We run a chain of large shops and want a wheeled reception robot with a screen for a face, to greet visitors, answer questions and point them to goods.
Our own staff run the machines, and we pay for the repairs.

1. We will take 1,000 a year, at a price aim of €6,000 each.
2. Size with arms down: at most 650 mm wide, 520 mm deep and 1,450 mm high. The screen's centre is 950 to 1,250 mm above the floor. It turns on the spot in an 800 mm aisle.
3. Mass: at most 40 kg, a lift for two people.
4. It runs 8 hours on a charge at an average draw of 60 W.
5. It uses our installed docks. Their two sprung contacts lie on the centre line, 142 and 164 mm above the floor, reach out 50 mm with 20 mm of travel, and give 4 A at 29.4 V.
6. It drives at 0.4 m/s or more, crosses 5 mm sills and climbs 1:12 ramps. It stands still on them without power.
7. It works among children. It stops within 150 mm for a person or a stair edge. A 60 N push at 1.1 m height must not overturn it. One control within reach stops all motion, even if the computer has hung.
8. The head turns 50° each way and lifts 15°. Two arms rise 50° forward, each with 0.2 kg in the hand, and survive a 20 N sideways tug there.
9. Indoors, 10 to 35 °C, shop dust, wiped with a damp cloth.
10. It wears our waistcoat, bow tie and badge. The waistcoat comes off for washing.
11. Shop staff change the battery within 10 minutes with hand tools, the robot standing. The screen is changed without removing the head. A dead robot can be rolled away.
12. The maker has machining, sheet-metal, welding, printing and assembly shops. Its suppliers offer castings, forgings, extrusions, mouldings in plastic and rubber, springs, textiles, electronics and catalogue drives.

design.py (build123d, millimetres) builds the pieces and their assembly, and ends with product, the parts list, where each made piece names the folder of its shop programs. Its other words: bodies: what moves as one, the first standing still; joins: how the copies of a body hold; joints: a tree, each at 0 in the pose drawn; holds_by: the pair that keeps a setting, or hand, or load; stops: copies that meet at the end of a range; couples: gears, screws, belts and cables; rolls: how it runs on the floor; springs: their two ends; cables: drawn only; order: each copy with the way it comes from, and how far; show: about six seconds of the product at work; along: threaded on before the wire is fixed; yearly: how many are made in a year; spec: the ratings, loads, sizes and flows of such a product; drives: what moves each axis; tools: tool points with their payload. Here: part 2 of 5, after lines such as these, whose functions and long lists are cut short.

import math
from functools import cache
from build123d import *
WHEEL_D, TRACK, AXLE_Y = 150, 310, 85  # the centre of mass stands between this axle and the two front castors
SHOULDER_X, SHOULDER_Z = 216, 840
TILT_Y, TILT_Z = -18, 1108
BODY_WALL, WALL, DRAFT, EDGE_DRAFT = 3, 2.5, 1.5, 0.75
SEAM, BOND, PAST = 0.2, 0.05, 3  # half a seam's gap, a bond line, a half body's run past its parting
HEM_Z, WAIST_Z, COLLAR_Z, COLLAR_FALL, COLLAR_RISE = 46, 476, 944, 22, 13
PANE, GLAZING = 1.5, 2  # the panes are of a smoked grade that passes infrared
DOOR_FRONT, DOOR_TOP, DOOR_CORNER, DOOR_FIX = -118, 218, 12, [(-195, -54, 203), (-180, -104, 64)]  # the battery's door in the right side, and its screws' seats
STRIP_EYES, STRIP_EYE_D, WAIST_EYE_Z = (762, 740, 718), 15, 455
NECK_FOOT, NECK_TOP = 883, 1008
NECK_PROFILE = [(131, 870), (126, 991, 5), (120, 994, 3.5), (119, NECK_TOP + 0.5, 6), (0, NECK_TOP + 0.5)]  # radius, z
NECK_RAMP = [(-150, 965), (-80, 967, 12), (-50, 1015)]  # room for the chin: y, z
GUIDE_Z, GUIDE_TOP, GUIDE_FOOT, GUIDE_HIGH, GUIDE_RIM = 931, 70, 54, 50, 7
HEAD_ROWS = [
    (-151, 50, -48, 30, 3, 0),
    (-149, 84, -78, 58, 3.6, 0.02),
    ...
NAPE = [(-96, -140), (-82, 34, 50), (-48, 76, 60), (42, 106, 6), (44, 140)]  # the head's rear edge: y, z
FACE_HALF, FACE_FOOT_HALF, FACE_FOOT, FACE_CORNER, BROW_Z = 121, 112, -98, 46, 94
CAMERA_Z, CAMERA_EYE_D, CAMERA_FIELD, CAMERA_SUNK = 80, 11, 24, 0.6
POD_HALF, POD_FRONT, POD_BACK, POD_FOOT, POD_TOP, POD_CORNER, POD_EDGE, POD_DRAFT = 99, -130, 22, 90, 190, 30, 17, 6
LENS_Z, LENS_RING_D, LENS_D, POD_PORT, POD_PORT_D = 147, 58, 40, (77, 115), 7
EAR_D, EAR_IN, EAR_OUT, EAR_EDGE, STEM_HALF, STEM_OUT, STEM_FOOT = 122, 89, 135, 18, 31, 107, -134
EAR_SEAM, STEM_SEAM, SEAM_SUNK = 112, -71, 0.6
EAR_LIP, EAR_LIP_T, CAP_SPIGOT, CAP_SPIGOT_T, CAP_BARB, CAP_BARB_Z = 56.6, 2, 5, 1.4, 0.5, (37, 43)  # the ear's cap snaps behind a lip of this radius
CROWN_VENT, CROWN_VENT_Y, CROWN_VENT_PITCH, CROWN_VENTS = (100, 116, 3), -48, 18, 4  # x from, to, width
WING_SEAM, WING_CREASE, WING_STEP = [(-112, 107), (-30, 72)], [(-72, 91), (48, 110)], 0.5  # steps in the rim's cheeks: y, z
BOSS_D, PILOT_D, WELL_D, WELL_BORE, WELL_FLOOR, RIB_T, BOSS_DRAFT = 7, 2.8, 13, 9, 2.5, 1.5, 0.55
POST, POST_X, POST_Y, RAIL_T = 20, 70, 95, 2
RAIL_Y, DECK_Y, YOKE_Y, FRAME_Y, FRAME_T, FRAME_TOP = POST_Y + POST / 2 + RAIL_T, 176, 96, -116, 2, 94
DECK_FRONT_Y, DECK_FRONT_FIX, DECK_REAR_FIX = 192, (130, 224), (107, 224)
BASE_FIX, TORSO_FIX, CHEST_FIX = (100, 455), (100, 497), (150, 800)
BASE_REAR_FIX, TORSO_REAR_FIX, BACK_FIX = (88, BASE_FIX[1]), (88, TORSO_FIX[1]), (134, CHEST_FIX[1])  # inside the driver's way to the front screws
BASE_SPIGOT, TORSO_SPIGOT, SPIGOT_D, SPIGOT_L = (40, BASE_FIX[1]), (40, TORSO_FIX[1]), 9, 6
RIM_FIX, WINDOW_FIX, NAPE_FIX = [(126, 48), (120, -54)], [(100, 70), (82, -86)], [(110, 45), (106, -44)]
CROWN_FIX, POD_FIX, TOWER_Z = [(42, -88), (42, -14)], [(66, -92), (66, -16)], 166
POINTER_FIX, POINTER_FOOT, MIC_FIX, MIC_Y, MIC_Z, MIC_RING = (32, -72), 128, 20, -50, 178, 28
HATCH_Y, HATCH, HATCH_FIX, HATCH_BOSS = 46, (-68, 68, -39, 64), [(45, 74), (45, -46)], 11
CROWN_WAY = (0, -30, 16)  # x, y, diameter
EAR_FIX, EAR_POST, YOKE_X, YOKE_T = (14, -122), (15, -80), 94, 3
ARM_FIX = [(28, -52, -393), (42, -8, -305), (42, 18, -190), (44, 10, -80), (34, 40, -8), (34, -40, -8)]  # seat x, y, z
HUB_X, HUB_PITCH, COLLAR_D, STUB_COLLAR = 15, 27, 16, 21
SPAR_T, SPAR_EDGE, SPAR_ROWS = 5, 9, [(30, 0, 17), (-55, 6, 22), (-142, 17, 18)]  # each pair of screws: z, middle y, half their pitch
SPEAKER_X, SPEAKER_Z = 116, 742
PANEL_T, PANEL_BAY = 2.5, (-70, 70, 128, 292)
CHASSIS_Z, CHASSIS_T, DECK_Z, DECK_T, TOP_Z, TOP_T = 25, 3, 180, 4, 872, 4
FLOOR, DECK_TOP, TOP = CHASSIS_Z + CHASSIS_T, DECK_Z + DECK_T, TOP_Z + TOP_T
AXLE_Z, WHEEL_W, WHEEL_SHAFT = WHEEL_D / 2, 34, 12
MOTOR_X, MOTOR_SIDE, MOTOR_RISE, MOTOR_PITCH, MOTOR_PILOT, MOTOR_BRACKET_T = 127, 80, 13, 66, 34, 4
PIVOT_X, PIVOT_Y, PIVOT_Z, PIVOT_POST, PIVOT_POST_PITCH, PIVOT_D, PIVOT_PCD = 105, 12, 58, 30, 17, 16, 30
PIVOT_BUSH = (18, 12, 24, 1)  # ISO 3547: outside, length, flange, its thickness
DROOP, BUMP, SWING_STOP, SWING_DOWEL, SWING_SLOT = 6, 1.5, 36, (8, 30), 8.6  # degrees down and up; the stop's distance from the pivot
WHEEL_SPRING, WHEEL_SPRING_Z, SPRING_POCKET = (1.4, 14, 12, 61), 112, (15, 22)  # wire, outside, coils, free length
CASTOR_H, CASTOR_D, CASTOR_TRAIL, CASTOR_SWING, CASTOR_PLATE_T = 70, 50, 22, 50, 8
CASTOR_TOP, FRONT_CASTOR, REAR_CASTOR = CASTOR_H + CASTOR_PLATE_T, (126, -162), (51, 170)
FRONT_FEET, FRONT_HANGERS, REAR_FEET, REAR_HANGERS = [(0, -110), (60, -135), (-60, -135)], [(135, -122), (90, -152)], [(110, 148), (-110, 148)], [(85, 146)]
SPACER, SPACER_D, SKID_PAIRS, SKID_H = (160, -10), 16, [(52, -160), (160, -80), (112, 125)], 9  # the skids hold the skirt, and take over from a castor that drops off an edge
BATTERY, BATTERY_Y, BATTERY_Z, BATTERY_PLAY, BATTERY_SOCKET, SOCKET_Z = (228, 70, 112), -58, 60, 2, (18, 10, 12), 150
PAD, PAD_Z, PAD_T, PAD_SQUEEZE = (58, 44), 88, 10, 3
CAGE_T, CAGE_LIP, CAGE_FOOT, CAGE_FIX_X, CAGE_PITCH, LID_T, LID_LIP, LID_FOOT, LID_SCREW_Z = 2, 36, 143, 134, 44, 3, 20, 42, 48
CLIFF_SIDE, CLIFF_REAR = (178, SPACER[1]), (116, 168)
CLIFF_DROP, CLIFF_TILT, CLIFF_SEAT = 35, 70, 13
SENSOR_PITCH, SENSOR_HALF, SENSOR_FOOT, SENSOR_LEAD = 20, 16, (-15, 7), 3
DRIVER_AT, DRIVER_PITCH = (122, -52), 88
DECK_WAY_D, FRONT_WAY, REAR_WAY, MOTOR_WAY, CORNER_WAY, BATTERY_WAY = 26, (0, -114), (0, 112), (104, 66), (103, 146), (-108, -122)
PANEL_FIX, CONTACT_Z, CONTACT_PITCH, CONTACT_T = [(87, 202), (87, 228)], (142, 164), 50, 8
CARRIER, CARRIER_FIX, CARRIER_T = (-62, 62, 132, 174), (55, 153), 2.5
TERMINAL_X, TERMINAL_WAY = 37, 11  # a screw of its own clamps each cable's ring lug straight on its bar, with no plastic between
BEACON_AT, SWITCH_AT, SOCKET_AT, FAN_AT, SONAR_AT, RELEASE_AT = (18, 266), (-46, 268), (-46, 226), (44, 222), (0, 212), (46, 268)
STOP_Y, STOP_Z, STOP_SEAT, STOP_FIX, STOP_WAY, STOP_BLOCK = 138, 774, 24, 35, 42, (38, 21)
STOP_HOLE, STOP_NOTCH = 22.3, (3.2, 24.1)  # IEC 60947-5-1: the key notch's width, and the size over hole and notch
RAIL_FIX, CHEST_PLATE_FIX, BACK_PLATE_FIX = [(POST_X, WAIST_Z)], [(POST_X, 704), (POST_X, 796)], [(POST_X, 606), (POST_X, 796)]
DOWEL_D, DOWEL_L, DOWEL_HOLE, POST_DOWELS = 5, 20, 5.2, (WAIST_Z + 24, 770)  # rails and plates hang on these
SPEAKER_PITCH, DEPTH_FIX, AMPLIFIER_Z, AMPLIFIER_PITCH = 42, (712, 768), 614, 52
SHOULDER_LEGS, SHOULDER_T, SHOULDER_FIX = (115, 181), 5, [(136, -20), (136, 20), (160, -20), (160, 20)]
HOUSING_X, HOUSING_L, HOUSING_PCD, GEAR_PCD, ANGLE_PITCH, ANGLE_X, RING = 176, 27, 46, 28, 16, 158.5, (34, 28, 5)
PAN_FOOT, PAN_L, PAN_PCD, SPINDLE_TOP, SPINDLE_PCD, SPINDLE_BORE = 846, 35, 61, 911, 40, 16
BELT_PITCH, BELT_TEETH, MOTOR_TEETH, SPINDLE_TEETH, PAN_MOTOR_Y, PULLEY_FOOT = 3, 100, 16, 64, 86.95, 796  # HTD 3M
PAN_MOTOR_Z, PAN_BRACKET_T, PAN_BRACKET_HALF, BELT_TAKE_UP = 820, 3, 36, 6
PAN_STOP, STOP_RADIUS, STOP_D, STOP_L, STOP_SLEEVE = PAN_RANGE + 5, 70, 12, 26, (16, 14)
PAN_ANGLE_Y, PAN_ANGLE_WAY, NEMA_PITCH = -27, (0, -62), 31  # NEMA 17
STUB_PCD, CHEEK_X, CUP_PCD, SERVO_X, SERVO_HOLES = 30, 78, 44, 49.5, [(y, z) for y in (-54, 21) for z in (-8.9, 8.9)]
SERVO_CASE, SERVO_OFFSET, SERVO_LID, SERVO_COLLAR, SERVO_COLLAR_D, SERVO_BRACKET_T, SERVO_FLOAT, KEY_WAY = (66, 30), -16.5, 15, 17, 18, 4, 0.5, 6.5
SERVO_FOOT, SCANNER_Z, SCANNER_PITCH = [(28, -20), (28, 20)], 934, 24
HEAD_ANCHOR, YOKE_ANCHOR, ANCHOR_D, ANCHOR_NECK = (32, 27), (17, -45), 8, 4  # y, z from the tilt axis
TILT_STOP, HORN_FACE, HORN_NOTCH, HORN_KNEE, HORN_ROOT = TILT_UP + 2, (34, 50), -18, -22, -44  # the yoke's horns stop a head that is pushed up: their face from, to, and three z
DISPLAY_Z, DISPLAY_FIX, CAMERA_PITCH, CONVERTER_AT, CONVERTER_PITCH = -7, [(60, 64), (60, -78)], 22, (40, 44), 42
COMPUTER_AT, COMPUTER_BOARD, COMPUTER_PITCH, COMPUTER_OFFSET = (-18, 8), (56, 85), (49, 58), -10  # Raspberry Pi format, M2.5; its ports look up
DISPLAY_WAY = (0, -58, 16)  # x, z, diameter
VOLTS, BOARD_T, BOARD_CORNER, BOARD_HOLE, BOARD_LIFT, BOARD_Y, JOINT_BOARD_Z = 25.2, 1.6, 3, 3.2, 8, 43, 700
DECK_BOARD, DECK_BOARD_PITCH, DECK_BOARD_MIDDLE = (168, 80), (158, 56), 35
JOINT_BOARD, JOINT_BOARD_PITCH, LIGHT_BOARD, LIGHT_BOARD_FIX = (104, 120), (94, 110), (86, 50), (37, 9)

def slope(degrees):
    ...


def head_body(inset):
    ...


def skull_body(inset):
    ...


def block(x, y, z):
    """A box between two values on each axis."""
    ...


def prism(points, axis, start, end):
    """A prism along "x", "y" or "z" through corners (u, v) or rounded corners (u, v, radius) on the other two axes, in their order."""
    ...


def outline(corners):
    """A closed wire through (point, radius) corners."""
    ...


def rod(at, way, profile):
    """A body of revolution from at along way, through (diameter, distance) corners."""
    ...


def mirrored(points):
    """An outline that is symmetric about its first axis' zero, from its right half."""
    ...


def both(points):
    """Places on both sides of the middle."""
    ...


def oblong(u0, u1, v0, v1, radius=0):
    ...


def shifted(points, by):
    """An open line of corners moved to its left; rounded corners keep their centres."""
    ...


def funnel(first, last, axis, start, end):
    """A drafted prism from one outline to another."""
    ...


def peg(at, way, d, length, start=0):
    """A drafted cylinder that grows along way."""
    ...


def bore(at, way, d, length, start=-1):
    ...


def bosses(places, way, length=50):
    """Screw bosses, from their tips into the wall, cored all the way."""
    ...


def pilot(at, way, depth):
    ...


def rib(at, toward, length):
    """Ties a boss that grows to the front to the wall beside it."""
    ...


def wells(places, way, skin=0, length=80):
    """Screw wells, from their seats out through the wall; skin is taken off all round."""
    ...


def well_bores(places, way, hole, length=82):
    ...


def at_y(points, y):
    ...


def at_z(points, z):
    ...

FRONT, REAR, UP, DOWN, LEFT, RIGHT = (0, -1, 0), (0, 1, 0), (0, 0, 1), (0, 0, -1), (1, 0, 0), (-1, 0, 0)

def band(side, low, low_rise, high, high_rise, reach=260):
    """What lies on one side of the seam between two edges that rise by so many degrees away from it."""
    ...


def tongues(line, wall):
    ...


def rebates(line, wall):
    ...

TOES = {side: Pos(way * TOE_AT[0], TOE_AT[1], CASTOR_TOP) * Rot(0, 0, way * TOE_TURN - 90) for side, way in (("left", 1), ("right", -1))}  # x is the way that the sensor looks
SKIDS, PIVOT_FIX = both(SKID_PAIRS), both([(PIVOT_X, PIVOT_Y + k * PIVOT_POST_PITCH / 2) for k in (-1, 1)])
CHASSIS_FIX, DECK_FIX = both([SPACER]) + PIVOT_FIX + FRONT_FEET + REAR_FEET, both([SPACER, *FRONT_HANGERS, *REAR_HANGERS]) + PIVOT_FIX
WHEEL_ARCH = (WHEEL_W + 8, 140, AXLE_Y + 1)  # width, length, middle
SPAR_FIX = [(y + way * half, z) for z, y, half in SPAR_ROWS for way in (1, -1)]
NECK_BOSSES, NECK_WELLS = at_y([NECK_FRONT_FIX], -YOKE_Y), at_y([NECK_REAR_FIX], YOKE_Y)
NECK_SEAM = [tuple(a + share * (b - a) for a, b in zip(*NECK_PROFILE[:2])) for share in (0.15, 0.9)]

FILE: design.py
def neck_body(skin, ramp=True):
    """The stepped drum of the neck, cut back in front for the chin."""
    line = shifted(NECK_PROFILE, skin)
    corners = [(0, line[0][1], 0), *line[:-1], (0, line[-1][1], 0)]
    drum = Solid.revolve(Face(outline([(Vector(r, 0, z), radius) for r, z, radius in corners])), 360, Axis.Z).rotate(Axis.Z, 90 if ramp else -90)
    eaves = NECK_TOP - skin - 150 * slope(1)
    drum = drum.cut(prism([(-150, eaves), (0, NECK_TOP - skin), (150, eaves), (150, 1030), (-150, 1030)], "x", -150, 150))
    return drum.cut(prism([*shifted(NECK_RAMP, -skin), (-150, 1030)], "x", -150, 150)) if ramp else drum


def stem_notches(side):
    """Ways for the stems of the side covers, open toward the seam."""
    end = TILT_Y + side * (STEM_HALF + 1)
    notch = [(EAR_IN - 2, -side * 6), (STEM_OUT + 2, -side * 6), (STEM_OUT + 1, end, 11), (EAR_IN - 1, end)]
    return [prism([(way * p[0], *p[1:]) for p in notch], "z", 985, 1035) for way in (1, -1)]


def guide_outline(grow):
    top, foot, high = GUIDE_TOP / 2 + grow, GUIDE_FOOT / 2 + grow, GUIDE_HIGH / 2 + grow
    return mirrored([(foot, GUIDE_Z - high, 13 + grow), (top, GUIDE_Z + high, 9 + grow)])


def make_neck_front():
    with BuildPart() as part:
        add(neck_body(0) & band(-1, NECK_FOOT, -EDGE_DRAFT, 1030, 0))
        add(neck_body(WALL).cut(*bosses(NECK_BOSSES, FRONT), *[rib(at, UP, 30) for at in NECK_BOSSES]), mode=Mode.SUBTRACT)
        add([*stem_notches(-1), *rebates(NECK_SEAM, WALL), prism(guide_outline(0.2), "y", -150, -100)], mode=Mode.SUBTRACT)
    return part.part


def make_neck_rear():
    with BuildPart() as part:
        add(neck_body(0, False) & band(1, NECK_FOOT, -EDGE_DRAFT, 1030, 0))
        add(neck_body(WALL, False).cut(*wells(NECK_WELLS, REAR)), mode=Mode.SUBTRACT)
        add([*well_bores(NECK_WELLS, REAR, 4.5), *stem_notches(1)], mode=Mode.SUBTRACT)
        add(tongues(NECK_SEAM, WALL))
    return part.part


GUIDE_FACE, GUIDE_LEDGE = -130, -128


def make_light_guide():
    with BuildPart() as part:
        add(prism(guide_outline(4), "y", -135, -110) & neck_body(WALL + BOND))
        add(funnel(guide_outline(-0.3), guide_outline(0), "y", GUIDE_FACE, -112))
        add(neck_body(WALL + 2), mode=Mode.SUBTRACT)
        add([prism(guide_outline(-GUIDE_RIM + 1.5), "y", -135, GUIDE_LEDGE), funnel(guide_outline(-GUIDE_RIM - 0.8), guide_outline(-GUIDE_RIM - 0.3), "y", -131, -110),
             funnel(guide_outline(-3.4), guide_outline(-3), "y", GUIDE_LEDGE + 2, -110)], mode=Mode.SUBTRACT)
    return part.part


def make_neck_window():
    with BuildPart() as part:
        add(prism([(x, z - GUIDE_Z, r) for x, z, r in guide_outline(-GUIDE_RIM + 1.3)], "z", 0, GLAZING))
    return part.part


# ---------------------------------------------------------------- head covers
RIM_BOSSES, WINDOW_BOSSES, NAPE_WELLS = at_y(RIM_FIX, FRAME_Y), at_y(WINDOW_FIX, FRAME_Y), at_y(NAPE_FIX + WINDOW_FIX, FRAME_Y + FRAME_T)
CROWN_BOSSES, TOWERS, POINTER_BOSSES, MIC_BOSSES = at_z(CROWN_FIX, FRAME_TOP), at_z(POD_FIX, TOWER_Z), at_z([POINTER_FIX], POINTER_FOOT), at_z([(MIC_FIX, MIC_Y)], MIC_Z)
EAR_WELLS, HATCH_WELLS = [(YOKE_X, y, z) for y, z in both([EAR_FIX])], at_y(HATCH_FIX, HATCH_Y)


def before_nape(skin):
    line = shifted(NAPE, skin)
    return prism([*line, (-200, line[-1][1]), (-200, line[0][1])], "x", -200, 200)


def face_region(gap):
    """The black field: the face, and the strip over the head between the rim's cheeks."""
    def edge(less):
        return mirrored([(FACE_FOOT_HALF - less, FACE_FOOT + less, FACE_CORNER - less), (FACE_HALF - less, 50, 200), (FACE_HALF - less, 150)])
    return funnel(edge(gap - 0.3), edge(gap + 2.7), "y", -170, 60)


def make_face_rim():
    with BuildPart() as part:
        add(head_body(0) & before_nape(0))
        wing = prism([*WING_SEAM, (60, WING_SEAM[1][1]), (60, 140), (WING_SEAM[0][0], 140)], "x", -200, 200) & before_nape(0)
        add(head_body(-WING_STEP) & wing)
        add(head_body(-2 * WING_STEP) & (wing & prism([*WING_CREASE, (WING_CREASE[1][0], 60)], "x", -200, 200)))
        add(head_body(WALL).cut(*bosses(RIM_BOSSES, FRONT), *[rib(at, LEFT if at[0] > 0 else RIGHT, 40) for at in RIM_BOSSES]), mode=Mode.SUBTRACT)
        add(face_region(0), mode=Mode.SUBTRACT)
    return part.part


def camera_field():
    """The shallow field round the camera's eye."""
    half = CAMERA_FIELD / 2
    return prism(oblong(-half, half, CAMERA_Z - half, CAMERA_Z + half, 7), "y", -160, -130).cut(head_body(CAMERA_SUNK))


def make_face_window():
    with BuildPart() as part:
        add(head_body(0) & (face_region(2 * SEAM) & block((-150, 150), (-180, -100), (-120, BROW_Z - SEAM))))
        add(head_body(WALL).cut(*bosses(WINDOW_BOSSES, FRONT)), mode=Mode.SUBTRACT)
        add(camera_field(), mode=Mode.SUBTRACT)
        add(bore((0, -120, CAMERA_Z), FRONT, CAMERA_EYE_D, 40), mode=Mode.SUBTRACT)
    return part.part


def make_crown():
    with BuildPart() as part:
        add(head_body(0) & (face_region(2 * SEAM) & block((-150, 150), (-180, NAPE[-1][0] - 1), (BROW_Z + SEAM, 140))))
        add([*wells(TOWERS, DOWN, length=62), *bosses(POINTER_BOSSES, DOWN, 24)])
        add(head_body(WALL).cut(*bosses(CROWN_BOSSES, UP)), mode=Mode.SUBTRACT)
        add([*well_bores(TOWERS, DOWN, 3.9, 68), bore((*CROWN_WAY[:2], 100), UP, CROWN_WAY[2], 30)], mode=Mode.SUBTRACT)
        inner, outer, wide = CROWN_VENT
        with BuildSketch(Plane.XY.offset(HEAD_ROWS[-1][3])):
            with Locations(*both([((inner + outer) / 2, CROWN_VENT_Y + k * CROWN_VENT_PITCH) for k in range(CROWN_VENTS)])):
                SlotOverall(outer - inner, wide)
        extrude(amount=-18, taper=1, mode=Mode.SUBTRACT)
    return part.part


def skull_span(start, end):
    return block((-100, 100), (start, end), (-110, 130))


def head_rear_blank():
    """The back of the head, with a hatch to the computer, the servo and their plugs"""
    tips = at_y(HATCH_FIX, HATCH_Y - HATCH_BOSS)
    with BuildPart() as part:
        add(head_body(WALL + 2 * SEAM) & before_nape(0))
        add(skull_body(0) & skull_span(-130, HATCH_Y))
        add(before_nape(WALL).cut(*wells(NAPE_WELLS, REAR)), mode=Mode.SUBTRACT)
        add((skull_body(WALL) & skull_span(-130, HATCH_Y - WALL)).cut(*[peg(at, REAR, BOSS_D, HATCH_BOSS) for at in tips]), mode=Mode.SUBTRACT)
        add([*well_bores(NAPE_WELLS, REAR, 4.5), *[pilot(at, REAR, HATCH_BOSS + 1) for at in tips], prism(oblong(*HATCH, 16), "y", HATCH_Y - 5, HATCH_Y + 1)], mode=Mode.SUBTRACT)
    return part.part


def make_head_cap():
    """The lid of the hatch, with the head's vents"""
    with BuildPart() as part:
        add(skull_body(0) & skull_span(HATCH_Y, 100))
        add(skull_body(WALL).cut(*wells(HATCH_WELLS, REAR)), mode=Mode.SUBTRACT)
        add([*well_bores(HATCH_WELLS, REAR, 3.9), *[prism(oblong(-28, 28, z - 1.5, z + 1.5, 1.5), "y", 70, 100) for z in range(0, 41, 8)]], mode=Mode.SUBTRACT)
    return part.part


# Behind the ears, for the stubs, the springs' anchors and the key of the servo's screws: side, y, z, diameter
SKULL_HOLES = [*[(side, *at, d) for side in (1, -1) for at, d in (((0, 0), STUB_COLLAR + 2), (HEAD_ANCHOR, ANCHOR_D + 3))], *[(1, *at, KEY_WAY) for at in SERVO_HOLES]]


def make_head_rear():
    with BuildPart() as part:
        add(head_rear_blank())
        add([bore((0, y, z), (side, 0, 0), d, 100, CHEEK_X) for side, y, z, d in SKULL_HOLES], mode=Mode.SUBTRACT)
    return part.part


def pod_body(skin):
    with BuildPart() as part:
        with BuildSketch(Plane.XY.offset(POD_FOOT - skin)):
            with Locations((0, (POD_FRONT + POD_BACK) / 2)):
                RectangleRounded(2 * (POD_HALF - skin), POD_BACK - POD_FRONT - 2 * skin, POD_CORNER - skin)
        extrude(amount=POD_TOP - POD_FOOT, taper=POD_DRAFT)
        fillet(part.faces().sort_by(Axis.Z)[-1].edges(), POD_EDGE - skin)
    return part.part


LENS_AT = Plane((0, POD_FRONT + (LENS_Z - POD_FOOT) * slope(POD_DRAFT), LENS_Z), x_dir=(1, 0, 0), z_dir=(0, -1, slope(POD_DRAFT)))


def lens_opening():
    return bore(LENS_AT.origin, FRONT, LENS_D + 4.8, 80, -8)


def pod_blank():
    with BuildPart() as part:
        add(pod_body(0))
        add(pod_body(WALL).cut(*bosses(TOWERS + MIC_BOSSES, UP)), mode=Mode.SUBTRACT)
        with BuildSketch(Plane.XY.offset(POD_TOP)):  # microphone holes
            with Locations((0, MIC_Y)), PolarLocations(MIC_RING, 6, 30):
                Circle(2)
        extrude(amount=-WALL - 1, mode=Mode.SUBTRACT)
        add(head_body(-SEAM), mode=Mode.SUBTRACT)
    return part.part


def make_pod():
    with BuildPart() as part:
        add(pod_blank())
        add([lens_opening(), *[bore(at, REAR, POD_PORT_D, 12) for at in at_y([POD_PORT], POD_FRONT)]], mode=Mode.SUBTRACT)
    return part.part


def make_lens_ring():
    with BuildPart() as part:
        with BuildSketch(Plane.XZ):
            rim, seat = LENS_RING_D / 2, LENS_D / 2
            Polygon((rim, 0), (rim - 0.3, 1.2), (rim - 2, 2.8), (seat + 2, 2.8), (seat + 0.2, 1), (seat + 0.1, -1), (seat - 2, -1), (seat - 2, -3), (seat + 1.9, -3), (seat + 2, 0), align=None)
        revolve()
    return part.part


def make_lens():
    with BuildPart() as part:
        with BuildSketch():
            Circle(LENS_D / 2 - 0.1)
        extrude(amount=GLAZING)
    return part.part


def ear_body(skin):
    """The side cover's domed disc and the stem that runs down into the neck."""
    rim = EAR_D / 2
    line = shifted([(rim, EAR_IN - 10), (rim - 2, EAR_OUT - 7, EAR_EDGE), (20, EAR_OUT, 60), (0, EAR_OUT)], skin)
    disc = Solid.revolve(Face(outline([(Vector(x, 0, r), radius) for r, x, radius in [(0, line[0][1], 0), *line]])), 360, Axis.X)
    side = shifted([(STEM_HALF + 0.5, EAR_IN - 8), (STEM_HALF - 0.5, STEM_OUT, 9), (0.5 - STEM_HALF, STEM_OUT, 9), (-STEM_HALF - 0.5, EAR_IN - 8)], skin)
    return disc.fuse(prism([(x, y, radius) for y, x, radius in side], "z", STEM_FOOT - 40, -30))


def make_side_cover():
    posts = [peg(at, LEFT, 11, 50).cut(rod(at, LEFT, [(7.5, -1), (6.4, 51)])) for at in [(YOKE_X, y, z) for y, z in both([EAR_POST])]]
    seam = prism([(EAR_IN - 1, STEM_SEAM - 0.3), (EAR_SEAM, STEM_SEAM - 0.7), (EAR_SEAM, STEM_SEAM + 0.7), (EAR_IN - 1, STEM_SEAM + 0.3)], "y", -80, 80)
    with BuildPart() as part:
        add(ear_body(0) & prism([(EAR_IN, STEM_FOOT), (EAR_SEAM, STEM_FOOT + 1), (EAR_SEAM, 80), (EAR_IN, 80)], "y", -80, 80))
        add(ear_body(WALL).cut(*wells(EAR_WELLS, LEFT), *posts, beyond(EAR_SEAM - EAR_LIP_T)), mode=Mode.SUBTRACT)
        add([*well_bores(EAR_WELLS, LEFT, 3.4), seam.cut(ear_body(SEAM_SUNK))], mode=Mode.SUBTRACT)
        add(rod((EAR_SEAM, 0, 0), LEFT, [(2 * EAR_LIP, -EAR_LIP_T - 1), (2 * EAR_LIP, -0.8), (2 * EAR_LIP + 1, 0)]), mode=Mode.SUBTRACT)
    return part.part


def beyond(x):
    return block((x, EAR_OUT + 10), (-80, 80), (-80, 80))


def cap_notch():
    return block((EAR_SEAM, EAR_SEAM + 1.2), (EAR_LIP + 0.5, 100), (-4, 4))


def make_ear_cap():
    """The ear's dome. Prised off at its notch, it bares the stub, the spring and the servo's screws."""
    tip, catch, outside = EAR_SEAM - CAP_SPIGOT, EAR_SEAM - EAR_LIP_T, EAR_LIP - 0.1
    inside = outside - CAP_SPIGOT_T
    spigot = rod((tip, 0, 0), LEFT, [(2 * outside - 0.15, 0), (2 * outside, CAP_SPIGOT), (EAR_D, CAP_SPIGOT), (EAR_D, 30)]).cut(rod((tip, 0, 0), LEFT, [(2 * inside, -1), (2 * inside - 0.8, 31)]))
    barb = [(tip, outside - 0.3), (catch - 0.8, EAR_LIP + CAP_BARB), (catch - 0.15, EAR_LIP + CAP_BARB), (catch, EAR_LIP + CAP_BARB - 0.15), (catch, outside - 0.3)]
    with BuildPart() as part:
        add(ear_body(0) & beyond(EAR_SEAM))
        add(ear_body(WALL), mode=Mode.SUBTRACT)
        add(spigot & ear_body(WALL / 2))
        add([cap_notch(), rod((EAR_SEAM, 0, 0), LEFT, [(2 * EAR_D, 0), (2 * EAR_D, 0.8)]).cut(ear_body(SEAM_SUNK))], mode=Mode.SUBTRACT)
        bead = Solid.revolve(Face(Wire.make_polygon([(x, 0, r) for x, r in barb])), 360, Axis.X)
        for way in (1, -1):
            add((bead & block((tip, EAR_SEAM), (-80, 80), [way * z for z in CAP_BARB_Z])).solids())
    return part.part


# ---------------------------------------------------------------- sheet metal
CLEAR = {3: 3.4, 3.5: 3.8, 4: 4.5, 5: 5.5, 6: 6.6}
CLINCH_HOLE = {3: 4.2, 4: 5.4, 5: 6.4}  # a sheet that is thinner than its screw has a clinch nut


def folded(line, thickness, axis, start, end):
    """A bent strip to the left of a line of corners (u, v, radius on that line)."""
    return prism([*line, *shifted(line, thickness)[::-1]], axis, start, end)


def holes(places, way, d, depth=6):
    return [bore(at, way, d, depth, -depth) for at in places]


def square(pitch, at=(0, 0), high=None):
    return [(at[0] + a * pitch / 2, at[1] + b * (high or pitch) / 2) for a in (-1, 1) for b in (-1, 1)]


def circle(pcd, count, start, at=(0, 0)):
    return [(at[0] + pcd / 2 * math.cos(math.radians(start + 360 * k / count)), at[1] + pcd / 2 * math.sin(math.radians(start + 360 * k / count))) for k in range(count)]


def plate(corners, thickness, *patterns):
    """A flat piece with patterns (diameter, places) of holes."""
    with BuildPart() as part:
        with BuildSketch():
            add(Face(outline([(Vector(*p[:2]), p[2] if len(p) > 2 else 0) for p in corners])))
            for d, places in patterns:
                with Locations(*places):
                    Circle(d / 2, mode=Mode.SUBTRACT)
        extrude(amount=thickness, dir=UP)
    return part.part


CLIFF_FIX = both([at for k in (-SENSOR_PITCH / 2, SENSOR_PITCH / 2) for at in ((CLIFF_SIDE[0], CLIFF_SIDE[1] + k), (CLIFF_REAR[0] + k, CLIFF_REAR[1]))])
CAGE_FIX, LID_FIX = square(2 * CAGE_FIX_X, (0, BATTERY_Y), CAGE_PITCH), both([(CAGE_PITCH / 2, LID_SCREW_Z)])
SENSOR_FEET = [(SENSOR_FOOT[0], k * SENSOR_FOOT[1]) for k in (-1, 1)]


def door_tab(seat, level, thickness, bend, half):
    """Rises from a level plate to a seat of the battery's door."""
    x, y, z = seat
    return folded([(x, z + 9), (x, level, bend), (x + 20, level)], thickness, "y", y - half, y + half).cut(*holes([seat], LEFT, CLINCH_HOLE[4]))


def make_chassis():
    (wide, long, middle), (x, y, z) = WHEEL_ARCH, DOOR_FIX[1]
    nose, bay, tail, notch = FRONT_CASTOR[0] - CASTOR_SWING, FRONT_CASTOR[1] + CASTOR_SWING, REAR_CASTOR[0] + CASTOR_SWING, REAR_CASTOR[1] - CASTOR_SWING
    arch_y, inner, flank = middle - long / 2, (TRACK - wide) / 2, -x - 2 * CHASSIS_T - 2
    edge = mirrored([(nose, -174, 8), (nose, bay, CASTOR_SWING), (flank, bay), (flank, -62, 30), (190, -36, 20), (190, arch_y, 4), (inner, arch_y, 6), (inner, 176, 8), (tail, 184, 4), (tail, notch, CASTOR_SWING)])
    with BuildPart() as part:
        add(plate(edge, CHASSIS_T, (CLEAR[5], CAGE_FIX), (CLEAR[6], CHASSIS_FIX), (CLINCH_HOLE[5], SKIDS), (8, both([CLIFF_SIDE, CLIFF_REAR])), (3, CLIFF_FIX)))
        add(door_tab((x, y, z - CHASSIS_Z), 0, CHASSIS_T, 2 * CHASSIS_T, y - bay))
    return part.part


MOTOR_FIX, PIVOT_FLANGE_FIX = square(MOTOR_PITCH, (AXLE_Y, AXLE_Z + MOTOR_RISE)), circle(PIVOT_PCD, 4, 45)


def make_motor_bracket():
    """The trailing arm, seen from the left; the ends of its slot stop it on the post's dowel."""
    front, rear, middle = AXLE_Y - MOTOR_SIDE / 2 - 4, AXLE_Y + MOTOR_SIDE / 2 + 2, AXLE_Z + MOTOR_RISE
    edge = [(PIVOT_Y - 22, PIVOT_Z - 22, 16), (rear, middle - MOTOR_SIDE / 2 - 2, 6), (rear, middle + MOTOR_SIDE / 2 + 2, 6), (front, middle + MOTOR_SIDE / 2 + 2, 10), (PIVOT_Y - 18, PIVOT_Z + SWING_STOP + 10, 10)]
    play = math.degrees((SWING_SLOT - SWING_DOWEL[0]) / 2 / SWING_STOP)
    with BuildPart() as part:
        add(plate(edge, MOTOR_BRACKET_T, (CLEAR[5], MOTOR_FIX + circle(PIVOT_PCD, 4, 45, (PIVOT_Y, PIVOT_Z))), (MOTOR_PILOT + 0.3, [(AXLE_Y, AXLE_Z)]), (PIVOT_D + 0.2, [(PIVOT_Y, PIVOT_Z)])))
        with BuildSketch():
            SlotArc(Edge.make_circle(SWING_STOP, Plane((PIVOT_Y, PIVOT_Z, 0)), 90 - BUMP + play, 90 + DROOP - play), SWING_SLOT)
        extrude(amount=MOTOR_BRACKET_T, mode=Mode.SUBTRACT)
    return part.part


PIVOT_POST_L, PIVOT_POST_FIX = DECK_Z - FLOOR, [(0, k * PIVOT_POST_PITCH / 2) for k in (-1, 1)]
PIVOT_BORES = [(PIVOT_BUSH[0], PIVOT_Z - FLOOR, 1), (SWING_DOWEL[0], PIVOT_Z + SWING_STOP - FLOOR, 0.5)]  # diameter, height, lead-in


def make_pivot_post():
    """Stands between chassis and deck; it holds an arm's bushes, its stop dowel and its spring."""
    d, deep = SPRING_POCKET
    with BuildPart() as part:
        Box(PIVOT_POST, PIVOT_POST, PIVOT_POST_L, align=(Align.CENTER, Align.CENTER, Align.MIN))
        for size, z, lead_in in PIVOT_BORES:
            add(rod((0, 0, z), LEFT, [corner[::-1] for corner in mirrored([(-PIVOT_POST / 2, size + 2 * lead_in), (lead_in - PIVOT_POST / 2, size)])]), mode=Mode.SUBTRACT)
        add(rod((0, PIVOT_POST / 2, WHEEL_SPRING_Z - FLOOR), FRONT, [(d, -1), (d, deep), (0.1, deep + 0.3 * d)]), mode=Mode.SUBTRACT)
        add(holes([(x, y, z) for x, y in PIVOT_POST_FIX for z in (0, PIVOT_POST_L)], UP, 6, SPACER_THREAD), mode=Mode.SUBTRACT)
    return part.part


BATTERY_X = (PAD_SQUEEZE - PAD_T) / 2  # the pad on the left lid presses the pack against the right one
CAGE_X, CAGE_Y = BATTERY[0] / 2 - BATTERY_X, BATTERY[1] / 2 + BATTERY_PLAY + CAGE_T
CAGE_HALF, PAD_OUTLINE = CAGE_Y - 3 * CAGE_T, oblong(-PAD[0] / 2, PAD[0] / 2, -PAD[1] / 2, PAD[1] / 2, 3)


def make_battery_cage():
    """A trough on two legs, high enough for the pack to slide out sideways over the skirt's rim."""
    t, top = CAGE_T, BATTERY_Z
    with BuildPart() as part:
        add(folded(mirrored([(CAGE_FOOT, FLOOR + t), (CAGE_X, FLOOR + t, t), (CAGE_X, top, 2 * t)]), t, "y", BATTERY_Y - CAGE_HALF, BATTERY_Y + CAGE_HALF))
        add(folded([(BATTERY_Y + u, *rest) for u, *rest in mirrored([(-CAGE_Y, top + CAGE_LIP), (-CAGE_Y, top - t, 2 * t)])], t, "x", -80, 80))
        fillet(part.edges().filter_by(Axis.Y).group_by(Axis.Z)[-1], 10)
        add([*holes([(*p, FLOOR) for p in CAGE_FIX], UP, CLINCH_HOLE[5]), *holes(both([(CAGE_X, BATTERY_Y + u, z) for u, z in LID_FIX]), LEFT, CLINCH_HOLE[5])], mode=Mode.SUBTRACT)
    return part.part


def make_battery_lid():
    """Shuts an end of the trough, its inner face on x = 0; its lip lies over the pack, whose socket looks through the window."""
    t, top, (wide, high, _) = LID_T, BATTERY_Z + BATTERY[2] + 0.5 + LID_T, BATTERY_SOCKET
    with BuildPart() as part:
        add(folded([(t, LID_FOOT), (t, top, 2 * t), (-LID_LIP, top)], t, "y", -CAGE_HALF, CAGE_HALF))
        add([*holes([(0, *p) for p in LID_FIX], LEFT, CLEAR[5]), prism(oblong(-wide / 2 - 3, wide / 2 + 3, SOCKET_Z - high / 2 - 3, SOCKET_Z + high / 2 + 3, 3), "x", -1, t + 1)], mode=Mode.SUBTRACT)
    return part.part


def make_battery_pad():
    return plate(PAD_OUTLINE, PAD_T)


def make_castor_plate():
    """The leads of contact edge and toe sensors rise through the notch in its nose."""
    x, y = FRONT_CASTOR
    edge = mirrored([(12, -170, 6), (16, -193, 4), (72, -172, 20), (x + 22, y - 24, 18), (x + 22, BATTERY_Y - CAGE_Y - 3, 8)])
    toes = [tuple((toe * Pos(*foot)).position)[:2] for toe in TOES.values() for foot in SENSOR_FEET]
    return plate(edge, CASTOR_PLATE_T, (CASTOR_STEM[0], both([FRONT_CASTOR])), (CLEAR[6], FRONT_FEET + both(FRONT_HANGERS)), (3, toes))


def make_rear_castor_plate():
    x, y = REAR_CASTOR
    return plate(mirrored([(120, 135, 6), (120, 156, 8), (x + 14, y + 20, 18)]), CASTOR_PLATE_T, (CASTOR_STEM[0], both([REAR_CASTOR])), (CLEAR[6], REAR_FEET + both(REAR_HANGERS)))


CLIFF_AT = Pos(0, 0, -CLIFF_DROP) * Rot(0, 180 - CLIFF_TILT, 0) * Pos(CLIFF_SEAT, 0, 0) * Rot(0, 0, 90)  # the sensor's seat on its bracket

def make_cliff_bracket():
    seat = Plane(CLIFF_AT)
    end = seat.from_local_coords((0, -8))
    with BuildPart() as part:
        add(folded([(end.X, end.Z), (0, -CLIFF_DROP, 2 * RAIL_T), (0, RAIL_T, 2 * RAIL_T), (-24, RAIL_T)], RAIL_T, "y", -SENSOR_HALF, SENSOR_HALF))
        add([*holes([(*p, 0) for p in SENSOR_FEET], UP, CLEAR[3]), *holes([seat.from_local_coords((k * SENSOR_PITCH / 2, 0)) for k in (-1, 1)], seat.z_dir, CLINCH_HOLE[3])], mode=Mode.SUBTRACT)
    return part.part


POSTS, POST_KEYS = square(2 * POST_X, high=2 * POST_Y), square(2 * POST_X + POST - 2, high=2 * POST_Y)  # a dowel in each post's outer slot clocks it
DECK_BOARD_FIX = [*square(DECK_BOARD_PITCH[0], high=DECK_BOARD_PITCH[1]), (0, DECK_BOARD_MIDDLE), (0, -DECK_BOARD_MIDDLE)]
DECK_STANDOFFS = [(x, y + side * BOARD_Y) for side in (1, -1) for x, y in DECK_BOARD_FIX]
DRIVER_FIX = both([(DRIVER_AT[0], DRIVER_AT[1] + k * DRIVER_PITCH / 2) for k in (-1, 1)])
DECK_WAYS, CLIFF_WAYS = [FRONT_WAY, REAR_WAY, BATTERY_WAY, *both([MOTOR_WAY])], both([CLIFF_SIDE, CORNER_WAY])


def make_deck():
    t, bend, top = DECK_T, 5 + DECK_T, DECK_FRONT_FIX[1] + 14
    flank = -DOOR_FIX[0][0] - bend - 2
    edge = mirrored([(154, bend + 2 - DECK_Y, 3), (flank, -86, 40), (flank, -34, 6), (194, -24, 10), (196, 52, 60), (166, 120, 60), (128, DECK_Y - bend - 2, 3)])
    with BuildPart() as part:
        add(plate(edge, t, (CLEAR[6], DECK_FIX), (CLEAR[5], POSTS), (DOWEL_D, POST_KEYS), (CLINCH_HOLE[3], DECK_STANDOFFS),
                  (3, DRIVER_FIX), (DECK_WAY_D, DECK_WAYS), (16, CLIFF_WAYS)).moved(Pos(0, 0, DECK_Z)))
        add(door_tab(DOOR_FIX[0], DECK_Z, t, bend, 12))
        for side in (1, -1):
            add(folded([(-DECK_FRONT_Y, top), (-DECK_FRONT_Y, DECK_Z, bend), (-150, DECK_Z)], t, "x", side * 114, side * 146))
            add(folded([(160, DECK_Z), (DECK_Y, DECK_Z, bend), (DECK_Y, top)], t, "x", side * 77, side * 118))
        add([*holes(at_y([DECK_FRONT_FIX], -DECK_FRONT_Y), REAR, CLEAR[4]), *holes(at_y([DECK_REAR_FIX, *PANEL_FIX], DECK_Y), REAR, CLINCH_HOLE[4])], mode=Mode.SUBTRACT)
    return part.part


POST_L, POST_CORE, POST_THREAD, GROOVE_LIP = TOP_Z - DECK_TOP, 4.2, 15, 1.8
# 20 x 20 profile with 5 mm slots: one face's groove, then the corner
POST_SIDE = [(-9.2, 10), (-2.6, 10), (-2.6, 10 - GROOVE_LIP), (-5.4, 10 - GROOVE_LIP), (-5.4, 6.6), (-2.3, 3.5), (2.3, 3.5), (5.4, 6.6), (5.4, 10 - GROOVE_LIP), (2.6, 10 - GROOVE_LIP), (2.6, 10), (9.2, 10)]
POST_SECTION = [p for turn in (lambda x, y: (x, y), lambda x, y: (y, -x), lambda x, y: (-x, -y), lambda x, y: (-y, x)) for p in (turn(*q) for q in POST_SIDE)]


def make_post():
    with BuildPart() as part:
        add(plate(POST_SECTION, POST_L, (POST_CORE, [(0, 0)])))
        add([*holes([(0, 0, 0), (0, 0, POST_L)], UP, 5, POST_THREAD), *holes([(0, 0, z - DECK_TOP) for z in POST_DOWELS], REAR, DOWEL_D)], mode=Mode.SUBTRACT)
    return part.part


MOTION_FIX, RAIL_SPAN = both([(13, WAIST_EYE_Z)]), (WAIST_Z - 36, WAIST_Z + 36)
RAIL_DOWELS, PLATE_DOWELS = [both([(POST_X, z)]) for z in POST_DOWELS]


def make_front_rail():
    return plate(oblong(-110, 110, *RAIL_SPAN, 6), RAIL_T, (CLEAR[5], both(RAIL_FIX)), (DOWEL_HOLE, RAIL_DOWELS),
                 (CLEAR[4], both([BASE_FIX, TORSO_FIX])), (SPIGOT_D + 0.4, both([BASE_SPIGOT, TORSO_SPIGOT])), (CLINCH_HOLE[3], MOTION_FIX))


def make_rear_rail():
    return plate(oblong(-95, 95, *RAIL_SPAN, 6), RAIL_T, (CLEAR[5], both(RAIL_FIX)), (DOWEL_HOLE, RAIL_DOWELS), (CLINCH_HOLE[4], both([BASE_REAR_FIX, TORSO_REAR_FIX])))


SPEAKER_FIX = both(square(SPEAKER_PITCH, (SPEAKER_X, SPEAKER_Z)))


def make_chest_plate():
    return plate(mirrored([(84, 690, 6), (146, 712, 6), (146, 772, 10), (160, 786, 6), (160, 812, 6)]), RAIL_T, (CLEAR[5], both(CHEST_PLATE_FIX)), (CLEAR[4], both([CHEST_FIX])),
                 (DOWEL_HOLE, PLATE_DOWELS), (48.5, both([(SPEAKER_X, SPEAKER_Z)])), (CLINCH_HOLE[3], SPEAKER_FIX), (CLEAR[3], [(0, z) for z in DEPTH_FIX]), (14, [(0, STRIP_EYES[1])]))


JOINT_STANDOFFS = square(JOINT_BOARD_PITCH[0], (0, JOINT_BOARD_Z), JOINT_BOARD_PITCH[1])
AMPLIFIER_FIX, STOP_FEET = both([(AMPLIFIER_PITCH / 2, AMPLIFIER_Z)]), both([(STOP_FIX, STOP_Z)])


def make_back_plate():
    with BuildPart() as part:
        add(plate(mirrored([(82, 592, 6), (82, 750, 20), (143, 786, 6), (143, 812, 6)]), RAIL_T, (CLEAR[5], both(BACK_PLATE_FIX)), (DOWEL_HOLE, PLATE_DOWELS),
                  (CLINCH_HOLE[4], both([BACK_FIX]) + STOP_FEET), (CLINCH_HOLE[3], JOINT_STANDOFFS + AMPLIFIER_FIX)))
        with BuildSketch():
            with Locations((0, STOP_Z)):
                RectangleRounded(STOP_BLOCK[0] + 4, STOP_BLOCK[1] + 4, 2)
        extrude(amount=RAIL_T, mode=Mode.SUBTRACT)
    return part.part


def make_stop_bracket():
    """Carries the stop button between the shoulder blades; its feet lie on z = 0."""
    t, top, (notch, over) = RAIL_T, STOP_Y - RAIL_Y, STOP_NOTCH
    with BuildPart() as part:
        add(folded(mirrored([(STOP_FIX + 8, t), (STOP_SEAT, t, t), (STOP_SEAT, top, 2 * t)]), t, "y", -STOP_SEAT, STOP_SEAT))
        add(holes(both([(STOP_FIX, 0, 0)]), UP, CLEAR[4]), mode=Mode.SUBTRACT)
        with BuildSketch(Plane.XY.offset(top)):
            Circle(STOP_HOLE / 2)
            Rectangle(notch, over - STOP_HOLE / 2, align=(Align.CENTER, Align.MIN))
        extrude(amount=-t, mode=Mode.SUBTRACT)
    return part.part


PAN_FIX, PAN_MOTOR_FIX, PAN_ANGLE_FIX = circle(PAN_PCD, 4, 45), square(NEMA_PITCH, (0, PAN_MOTOR_Y)), both([(ANGLE_PITCH / 2, PAN_ANGLE_Y)])
PAN_BRACKET_FIX = square(98, (0, PAN_MOTOR_Y), 28)
# The sleeve on the yoke's pin meets a pin on the top plate before a hand can wring the cables
STOP_TURN = math.radians(PAN_STOP) + 2 * math.asin((STOP_D + STOP_SLEEVE[0]) / (4 * STOP_RADIUS))
PAN_STOPS = both([(STOP_RADIUS * math.sin(STOP_TURN), STOP_RADIUS * math.cos(STOP_TURN))])


def make_top_plate():
    return plate(mirrored([(82, -108, 12), (176, -34, 6), (176, 34, 6), (82, 108, 12), (26, 116, 20)]), TOP_T, (CLEAR[5], POSTS + both(SHOULDER_FIX) + PAN_STOPS), (50.3, [(0, 0)]),
                 (CLINCH_HOLE[4], PAN_FIX + PAN_BRACKET_FIX), (16, [PAN_ANGLE_WAY]))


def make_pan_bracket():
    t, half, under, foot = PAN_BRACKET_T, PAN_BRACKET_HALF, PAN_MOTOR_Z - PAN_BRACKET_T, TOP_Z - PAN_BRACKET_T
    with BuildPart() as part:
        add(folded([(-half - 22, foot), (-half, foot, t), (-half, under, 2 * t), (half, under, 2 * t), (half, foot, t), (half + 22, foot)], t, "y", PAN_MOTOR_Y - 24, PAN_MOTOR_Y + 24))
        add(holes([(*p, TOP_Z) for p in PAN_BRACKET_FIX], UP, CLEAR[4]), mode=Mode.SUBTRACT)
        with BuildSketch(Plane.XY.offset(under)):  # the motor slides to take the belt and to tension it
            with Locations(*PAN_MOTOR_FIX):
                SlotCenterToCenter(BELT_TAKE_UP, CLEAR[3], rotation=90)
            with Locations((0, PAN_MOTOR_Y)):
                SlotCenterToCenter(BELT_TAKE_UP, 22.4, rotation=90)
        extrude(amount=t, mode=Mode.SUBTRACT)
    return part.part


HOUSING_FIX, GEAR_FIX, HOUSING_WAY, GEAR_WAY = circle(HOUSING_PCD, 4, 45), circle(GEAR_PCD, 4, 45), 34.25, 22.25


def make_shoulder_bracket():
    (inner, outer), t, foot = SHOULDER_LEGS, SHOULDER_T, SHOULDER_Z - 27
    with BuildPart() as part:
        add(folded([(outer, foot), (outer, TOP_Z, 2.5 * t), (inner, TOP_Z, 2.5 * t), (inner, foot)], t, "y", -30, 30))
        fillet(part.edges().filter_by(Axis.X).group_by(Axis.Z)[0], 10)
        add([*holes([(*p, TOP_Z) for p in SHOULDER_FIX], UP, 5), *holes([(ANGLE_X, k * ANGLE_PITCH / 2, TOP_Z) for k in (-1, 1)], UP, 3),
             *holes([(outer, 0, SHOULDER_Z)], LEFT, HOUSING_WAY), *holes([(outer, y, SHOULDER_Z + z) for y, z in HOUSING_FIX], LEFT, 4),
             *holes([(inner, 0, SHOULDER_Z)], LEFT, GEAR_WAY), *holes([(inner, y, SHOULDER_Z + z) for y, z in GEAR_FIX], LEFT, CLEAR[3])], mode=Mode.SUBTRACT)
    return part.part


def make_arm_spar():
    """Takes a pull on the hand from the arm's shell to the shaft's flange."""
    rows = [(z + way * SPAR_EDGE, y, half + SPAR_EDGE) for (z, y, half), way in zip(SPAR_ROWS, (1, 0, -1))]
    edge = [*[(y - half, z, 8) for z, y, half in rows], *[(y + half, z, 8) for z, y, half in rows[::-1]]]
    return plate(edge, SPAR_T, (COLLAR_D + 0.2, [(0, 0)]), (CLEAR[4], square(HUB_PITCH) + SPAR_FIX), (WELL_D + 2, [ARM_FIX[3][1:]]))


SPINDLE_FIX, STUB_FIX, CUP_FIX = circle(SPINDLE_PCD, 4, 45), circle(STUB_PCD, 3, 90), circle(CUP_PCD, 2, 90)
YOKE_HALF, YOKE_HEAD, LIGHT_STANDOFFS, YOKE_WAY = 24, 19, both([(LIGHT_BOARD_FIX[0], GUIDE_Z + LIGHT_BOARD_FIX[1])]), 958
YOKE_FEET, YOKE_BUSH_Z = square(14, (69, 0), 28), YOKE_WAY + 4 - TILT_Z


def make_yoke_base():
    t, bend, z = YOKE_T, 4 + YOKE_T, SPINDLE_TOP
    x, y = YOKE_X - bend - 2, YOKE_Y - bend - 2
    with BuildPart() as part:
        add(plate(mirrored([(66, -y, 2), (x, TILT_Y - YOKE_HALF - 4, 4), (x, TILT_Y + YOKE_HALF + 4, 4), (36, y, 2)]), t, (22.2, [(0, 0)]), (CLEAR[4], SPINDLE_FIX),
                  (CLINCH_HOLE[4], both([(u, TILT_Y + v) for u, v in YOKE_FEET]))).moved(Pos(0, 0, z)))
        add([folded([(-YOKE_Y, z + 44), (-YOKE_Y, z, bend), (-60, z)], t, "x", -60, 60), folded([(60, z), (YOKE_Y, z, bend), (YOKE_Y, z + 40)], t, "x", -31, 31)])
        add([*holes(NECK_BOSSES, REAR, CLEAR[4]), *holes(NECK_WELLS, REAR, CLINCH_HOLE[4]), *holes([(u, -YOKE_Y, w) for u, w in LIGHT_STANDOFFS], REAR, CLINCH_HOLE[3]),
             *holes([(0, STOP_RADIUS, z)], UP, CLEAR[5]), *holes([(0, -YOKE_Y, SCANNER_Z)], REAR, 15), *holes(at_y([(SCANNER_PITCH / 2, SCANNER_Z)], -YOKE_Y), REAR, CLEAR[3])], mode=Mode.SUBTRACT)
    return part.part


def make_yoke_arm():
    """The tilt axis runs through the origin. The head's anchor post lands on the rear horn; with a horn on each edge, one arm serves both sides."""
    foot, landing = SPINDLE_TOP + YOKE_T - TILT_Z, math.degrees(math.atan2(HEAD_ANCHOR[1], HEAD_ANCHOR[0])) - TILT_STOP
    heel, tip = [Vector(reach, -ANCHOR_D / 2 / math.cos(math.pi / 6)).rotate(Axis.Z, landing) for reach in HORN_FACE]
    horn = [(YOKE_HALF, HORN_ROOT, 6), (tip.X, HORN_KNEE, 20), (tip.X, tip.Y, 2), (heel.X, heel.Y, 2), (heel.X, HORN_NOTCH, 6), (YOKE_HEAD, HORN_NOTCH, 6)]
    with BuildPart() as part:
        add(folded([(54, foot), (YOKE_X, foot, 4 + YOKE_T), (YOKE_X, YOKE_HALF)], YOKE_T, "y", -HORN_FACE[1], HORN_FACE[1]))
        add(prism(mirrored([(YOKE_HALF, foot), *horn, (YOKE_HEAD, YOKE_HEAD + 2, 16)]), "x", 0, YOKE_X), mode=Mode.INTERSECT)  # the servo's key passes between head and horn
        add([*holes([(*p, foot) for p in YOKE_FEET], UP, CLEAR[4]), *holes([(YOKE_X, 0, 0)], LEFT, STUB_COLLAR + 0.2), *holes([(YOKE_X, 0, YOKE_BUSH_Z)], LEFT, 16),
             *holes([(YOKE_X, *p) for p in STUB_FIX + both([EAR_FIX])], LEFT, 3), *holes([(YOKE_X, *p) for p in both([YOKE_ANCHOR])], LEFT, 4)], mode=Mode.SUBTRACT)
    return part.part


COMPUTER_HOLES, CONVERTER_HOLES, CAMERA_FIX = square(COMPUTER_PITCH[0], (0, COMPUTER_OFFSET), COMPUTER_PITCH[1]), both([(CONVERTER_PITCH / 2, 0)]), (CAMERA_PITCH / 2, CAMERA_Z)
HEAD_STANDOFFS = [(at[0] + x, FRAME_Y, at[1] + z) for at, places in ((COMPUTER_AT, COMPUTER_HOLES), (CONVERTER_AT, CONVERTER_HOLES)) for x, z in places]


def make_head_frame():
    t, bend, half = FRAME_T, 2 * FRAME_T, 29
    root, (back, top) = CHEEK_X - bend - 2, [size + 9 for size in HEAD_ANCHOR]
    face = mirrored([(86, -95, 8), (125, -60, 4), (125, -half - 3, 3), (root, -half - 3), (root, half + 3), (131, half + 3, 3), (131, 56, 4), (106, 80, 8), (56, FRAME_TOP - bend - 2, 3)])
    with BuildPart() as part:
        add(prism(face, "y", FRAME_Y, FRAME_Y + t))
        add(folded([(-CHEEK_X, back + 1), (-CHEEK_X, FRAME_Y, bend), (CHEEK_X, FRAME_Y, bend), (CHEEK_X, back + 1)], t, "z", -half, top)
            & prism([(FRAME_Y - 1, -half), (half, -half, 22), (back, 16, 20), (back, top, 9), (10, top, 10), (-4, half, 10), (FRAME_Y - 1, half)], "x", -100, 100))
        add(folded([(-4, FRAME_TOP), (FRAME_Y, FRAME_TOP, bend), (FRAME_Y, 60)], t, "x", -50, 50))
        add([*holes(RIM_BOSSES + WINDOW_BOSSES, REAR, CLEAR[3.5]), *holes(at_y(NAPE_FIX, FRAME_Y) + [(x, FRAME_Y, z) for x, z in SERVO_FOOT], REAR, CLINCH_HOLE[4]),
             *holes(at_y([*DISPLAY_FIX, CAMERA_FIX], FRAME_Y) + HEAD_STANDOFFS, REAR, CLINCH_HOLE[3]), *holes([(CHEEK_X, *p) for p in SERVO_HOLES], LEFT, KEY_WAY),
             *holes([(DISPLAY_WAY[0], FRAME_Y, DISPLAY_WAY[1])], REAR, DISPLAY_WAY[2]), *holes([(0, FRAME_Y, CAMERA_Z - 2)], REAR, 8),
             *holes(CROWN_BOSSES, UP, CLEAR[3.5]), *holes([(*CROWN_WAY[:2], FRAME_TOP)], UP, CROWN_WAY[2]),
             *holes(both([(CHEEK_X, 0, 0)]), LEFT, CUP_STEPS[0][0] + 0.2), *holes(both([(CHEEK_X, *p) for p in CUP_FIX]), LEFT, CLINCH_HOLE[3]),
             *holes(both([(CHEEK_X, *HEAD_ANCHOR)]), LEFT, CLINCH_HOLE[5])], mode=Mode.SUBTRACT)
    return part.part


def make_servo_bracket():
    t, (long, wide), back = SERVO_BRACKET_T, SERVO_CASE, FRAME_Y + FRAME_T
    window = oblong(SERVO_OFFSET - long / 2 - SERVO_FLOAT, SERVO_OFFSET + long / 2 + SERVO_FLOAT, -wide / 2 - SERVO_FLOAT, wide, 0.5)  # open at the top
    with BuildPart() as part:
        add(folded([(SERVO_FOOT[0][0] - 8, back), (SERVO_X, back, 2 * t), (SERVO_X, 29)], t, "z", -30, 27))
        add([prism(window, "x", SERVO_X - t - 1, SERVO_X + 1), *holes([(SERVO_X, *p) for p in SERVO_HOLES], LEFT, 4), *holes([(x, back, z) for x, z in SERVO_FOOT], REAR, CLEAR[4])], mode=Mode.SUBTRACT)
    return part.part


CONTACT_FIX, TERMINALS = both([(CONTACT_PITCH / 2, z) for z in CONTACT_Z]), [(-TERMINAL_X, CONTACT_Z[0]), (TERMINAL_X, CONTACT_Z[1])]


def make_rear_panel():
    with BuildPart() as part:
        add(plate(oblong(-95, 95, 120, 300, 10), PANEL_T, (CLEAR[4], both(PANEL_FIX)), (20.2, [SWITCH_AT, SONAR_AT]), (12.2, [SOCKET_AT, RELEASE_AT, *both([BEACON_AT])]), (CLEAR[3], square(32, FAN_AT) + both([CARRIER_FIX]))))
        with BuildSketch():
            with Locations((0, CARRIER_FIX[1])):  # clear of the bars' screws and cable lugs
                RectangleRounded(2 * TERMINAL_X + 18, 38, 4)
            for k, length in ((-2, 20), (-1, 30), (0, 34), (1, 30), (2, 20)):
                with Locations((FAN_AT[0], FAN_AT[1] + 7 * k)):
                    SlotOverall(length, 4)
        extrude(amount=PANEL_T, mode=Mode.SUBTRACT)
    return part.part


def make_contact_carrier():
    """Insulates the charging bars from the panel."""
    return plate(oblong(*CARRIER, 4), CARRIER_T, (CLEAR[4], CONTACT_FIX), (TERMINAL_WAY, TERMINALS), (CLEAR[3], both([CARRIER_FIX])))


def make_charging_bar():
    with BuildPart() as part:
        with BuildSketch():
            SlotOverall(90, 12)
        extrude(amount=CONTACT_T)
        add([bore((x, y, 0), UP, 4, CONTACT_T + 1) for x, y in [*both([(CONTACT_PITCH / 2, 0)]), (-TERMINAL_X, 0)]], mode=Mode.SUBTRACT)
    return part.part


# ---------------------------------------------------------------- turned pieces
# Outsides and bores as steps (diameter, from, to) along z
BREAK = 0.4
SPACER_STEPS, CASTOR_SPACER_STEPS, HANGER_STEPS = [[(SPACER_D, 0, length)] for length in (DECK_Z - FLOOR, CASTOR_H - FLOOR, DECK_Z - CASTOR_TOP)]
SPACER_THREAD, ROD_THREAD, STOP_STEPS = 15, 12, [(STOP_D, 0, STOP_L)]
PIN_END, PIN_PLAY = 4, 0.2
PIN_X, PIN_JOURNAL = PIVOT_X - PIVOT_POST / 2 - PIVOT_BUSH[3] - PIN_END, PIN_END + PIVOT_POST + 2 * PIVOT_BUSH[3]
PIN_STEPS = [(PIVOT_D - 0.04, 0, PIN_JOURNAL), (40, PIN_JOURNAL, MOTOR_X - PIN_X), (PIVOT_D, MOTOR_X - PIN_X, MOTOR_X - PIN_X + MOTOR_BRACKET_T)]
PIN_GROOVE = (15.2, PIN_END - PIN_PLAY - 1, PIN_END - PIN_PLAY + 0.1)  # DIN 471
SKID_STEPS, SKID_BORE = [(22, 0, SKID_H)], [(10.5, 0, SKID_H - 3), (CLEAR[5], SKID_H - 3, SKID_H)]
HOUSING_STEPS, HOUSING_BORE = [(34, 0, SHOULDER_T), (56, SHOULDER_T, SHOULDER_T + 5), (36, SHOULDER_T + 5, HOUSING_L)], [(28, 0, 8), (24, 8, HOUSING_L - 8), (28, HOUSING_L - 8, HOUSING_L)]  # seats for 6001
SHAFT_START, HUB_T, SHAFT_FLAT = 152, 5, (5, 8, 18)  # the flat's distance from the axis, from, to: its ends keep the arm on
SHAFT_COLLAR, SHAFT_HUB = HOUSING_X + HOUSING_L - SHAFT_START, SHOULDER_X + HUB_X - SHAFT_START
SHAFT_STEPS = [(11.99, 0, SHAFT_COLLAR), (COLLAR_D, SHAFT_COLLAR, SHAFT_HUB - HUB_T), (48, SHAFT_HUB - HUB_T, SHAFT_HUB), (COLLAR_D, SHAFT_HUB, SHAFT_HUB + SPAR_T - 1)]
PAN_STEPS, PAN_BORE = [(50, 0, TOP - PAN_FOOT), (72, TOP - PAN_FOOT, PAN_L)], [(37, 0, 7), (34, 7, PAN_L - 7), (37, PAN_L - 7, PAN_L)]  # seats for 6805
SLEEVE_STEPS, SLEEVE_BORE = [(28.6, 0, PAN_L - 14)], [(25.1, 0, PAN_L - 14)]
SPINDLE_FOOT, CIRCLIP_Z = PULLEY_FOOT - 1, PAN_FOOT - 1.4
SPINDLE_SEAT, SPINDLE_FACE = PAN_FOOT + PAN_L - SPINDLE_FOOT, SPINDLE_TOP - SPINDLE_FOOT
SPINDLE_STEPS = [(24.99, 0, SPINDLE_SEAT), (RING[1], SPINDLE_SEAT, SPINDLE_SEAT + 7), (RING[1] + 2, SPINDLE_SEAT + 7, SPINDLE_FACE - 6), (52, SPINDLE_FACE - 6, SPINDLE_FACE), (22, SPINDLE_FACE, SPINDLE_FACE + YOKE_T)]
SPINDLE_GROOVE = (23.9, CIRCLIP_Z - SPINDLE_FOOT - 0.1, CIRCLIP_Z - SPINDLE_FOOT + 1.2)  # DIN 471
SPINDLE_FLAT = (11.7, 13, 23)  # its distance from the axis, from, to
CUP_X, CUP_FACE, STUB_X = SERVO_X + SERVO_LID + 0.4, CHEEK_X + 2, SERVO_X + SERVO_COLLAR + 0.2
CUP_L = CUP_FACE - CUP_X
CUP_STEPS = [(31, 0, CUP_L - 2), (57, CUP_L - 2, CUP_L)]
CUP_BORE = [(SERVO_COLLAR_D + 0.05, 0, 4), (23, 4, CUP_L - 5), (26, CUP_L - 5, CUP_L)]  # the servo's collar and the seat for 6803, bored in one chucking
STUB_LANDS, CABLE_STUB_X = [(19.5, CUP_FACE, CUP_FACE + 2), (STUB_COLLAR, CUP_FACE + 2, YOKE_X), (38, YOKE_X, YOKE_X + 3)], CUP_X + 8  # the hollow stub ends short of the cup's cable bush
STUB_STEPS, CABLE_STUB_STEPS = [[(d, low - start, high - start) for d, low, high in [(16.99, start, CUP_FACE), *STUB_LANDS]] for start in (STUB_X, CABLE_STUB_X)]
STUB_L, STUB_WAY, SPLINE_D, SPLINE_ROOT, SPLINE_TEETH, SPLINE_DEEP, SPLINE_SEAT = YOKE_X + 3 - STUB_X, 14, 8, 7.2, 15, 5.8, 10.8  # 15T servo spline
SPLINE_PLAY, SPLINE_RELIEF = 0.06, 1.6  # the broach runs out into an undercut
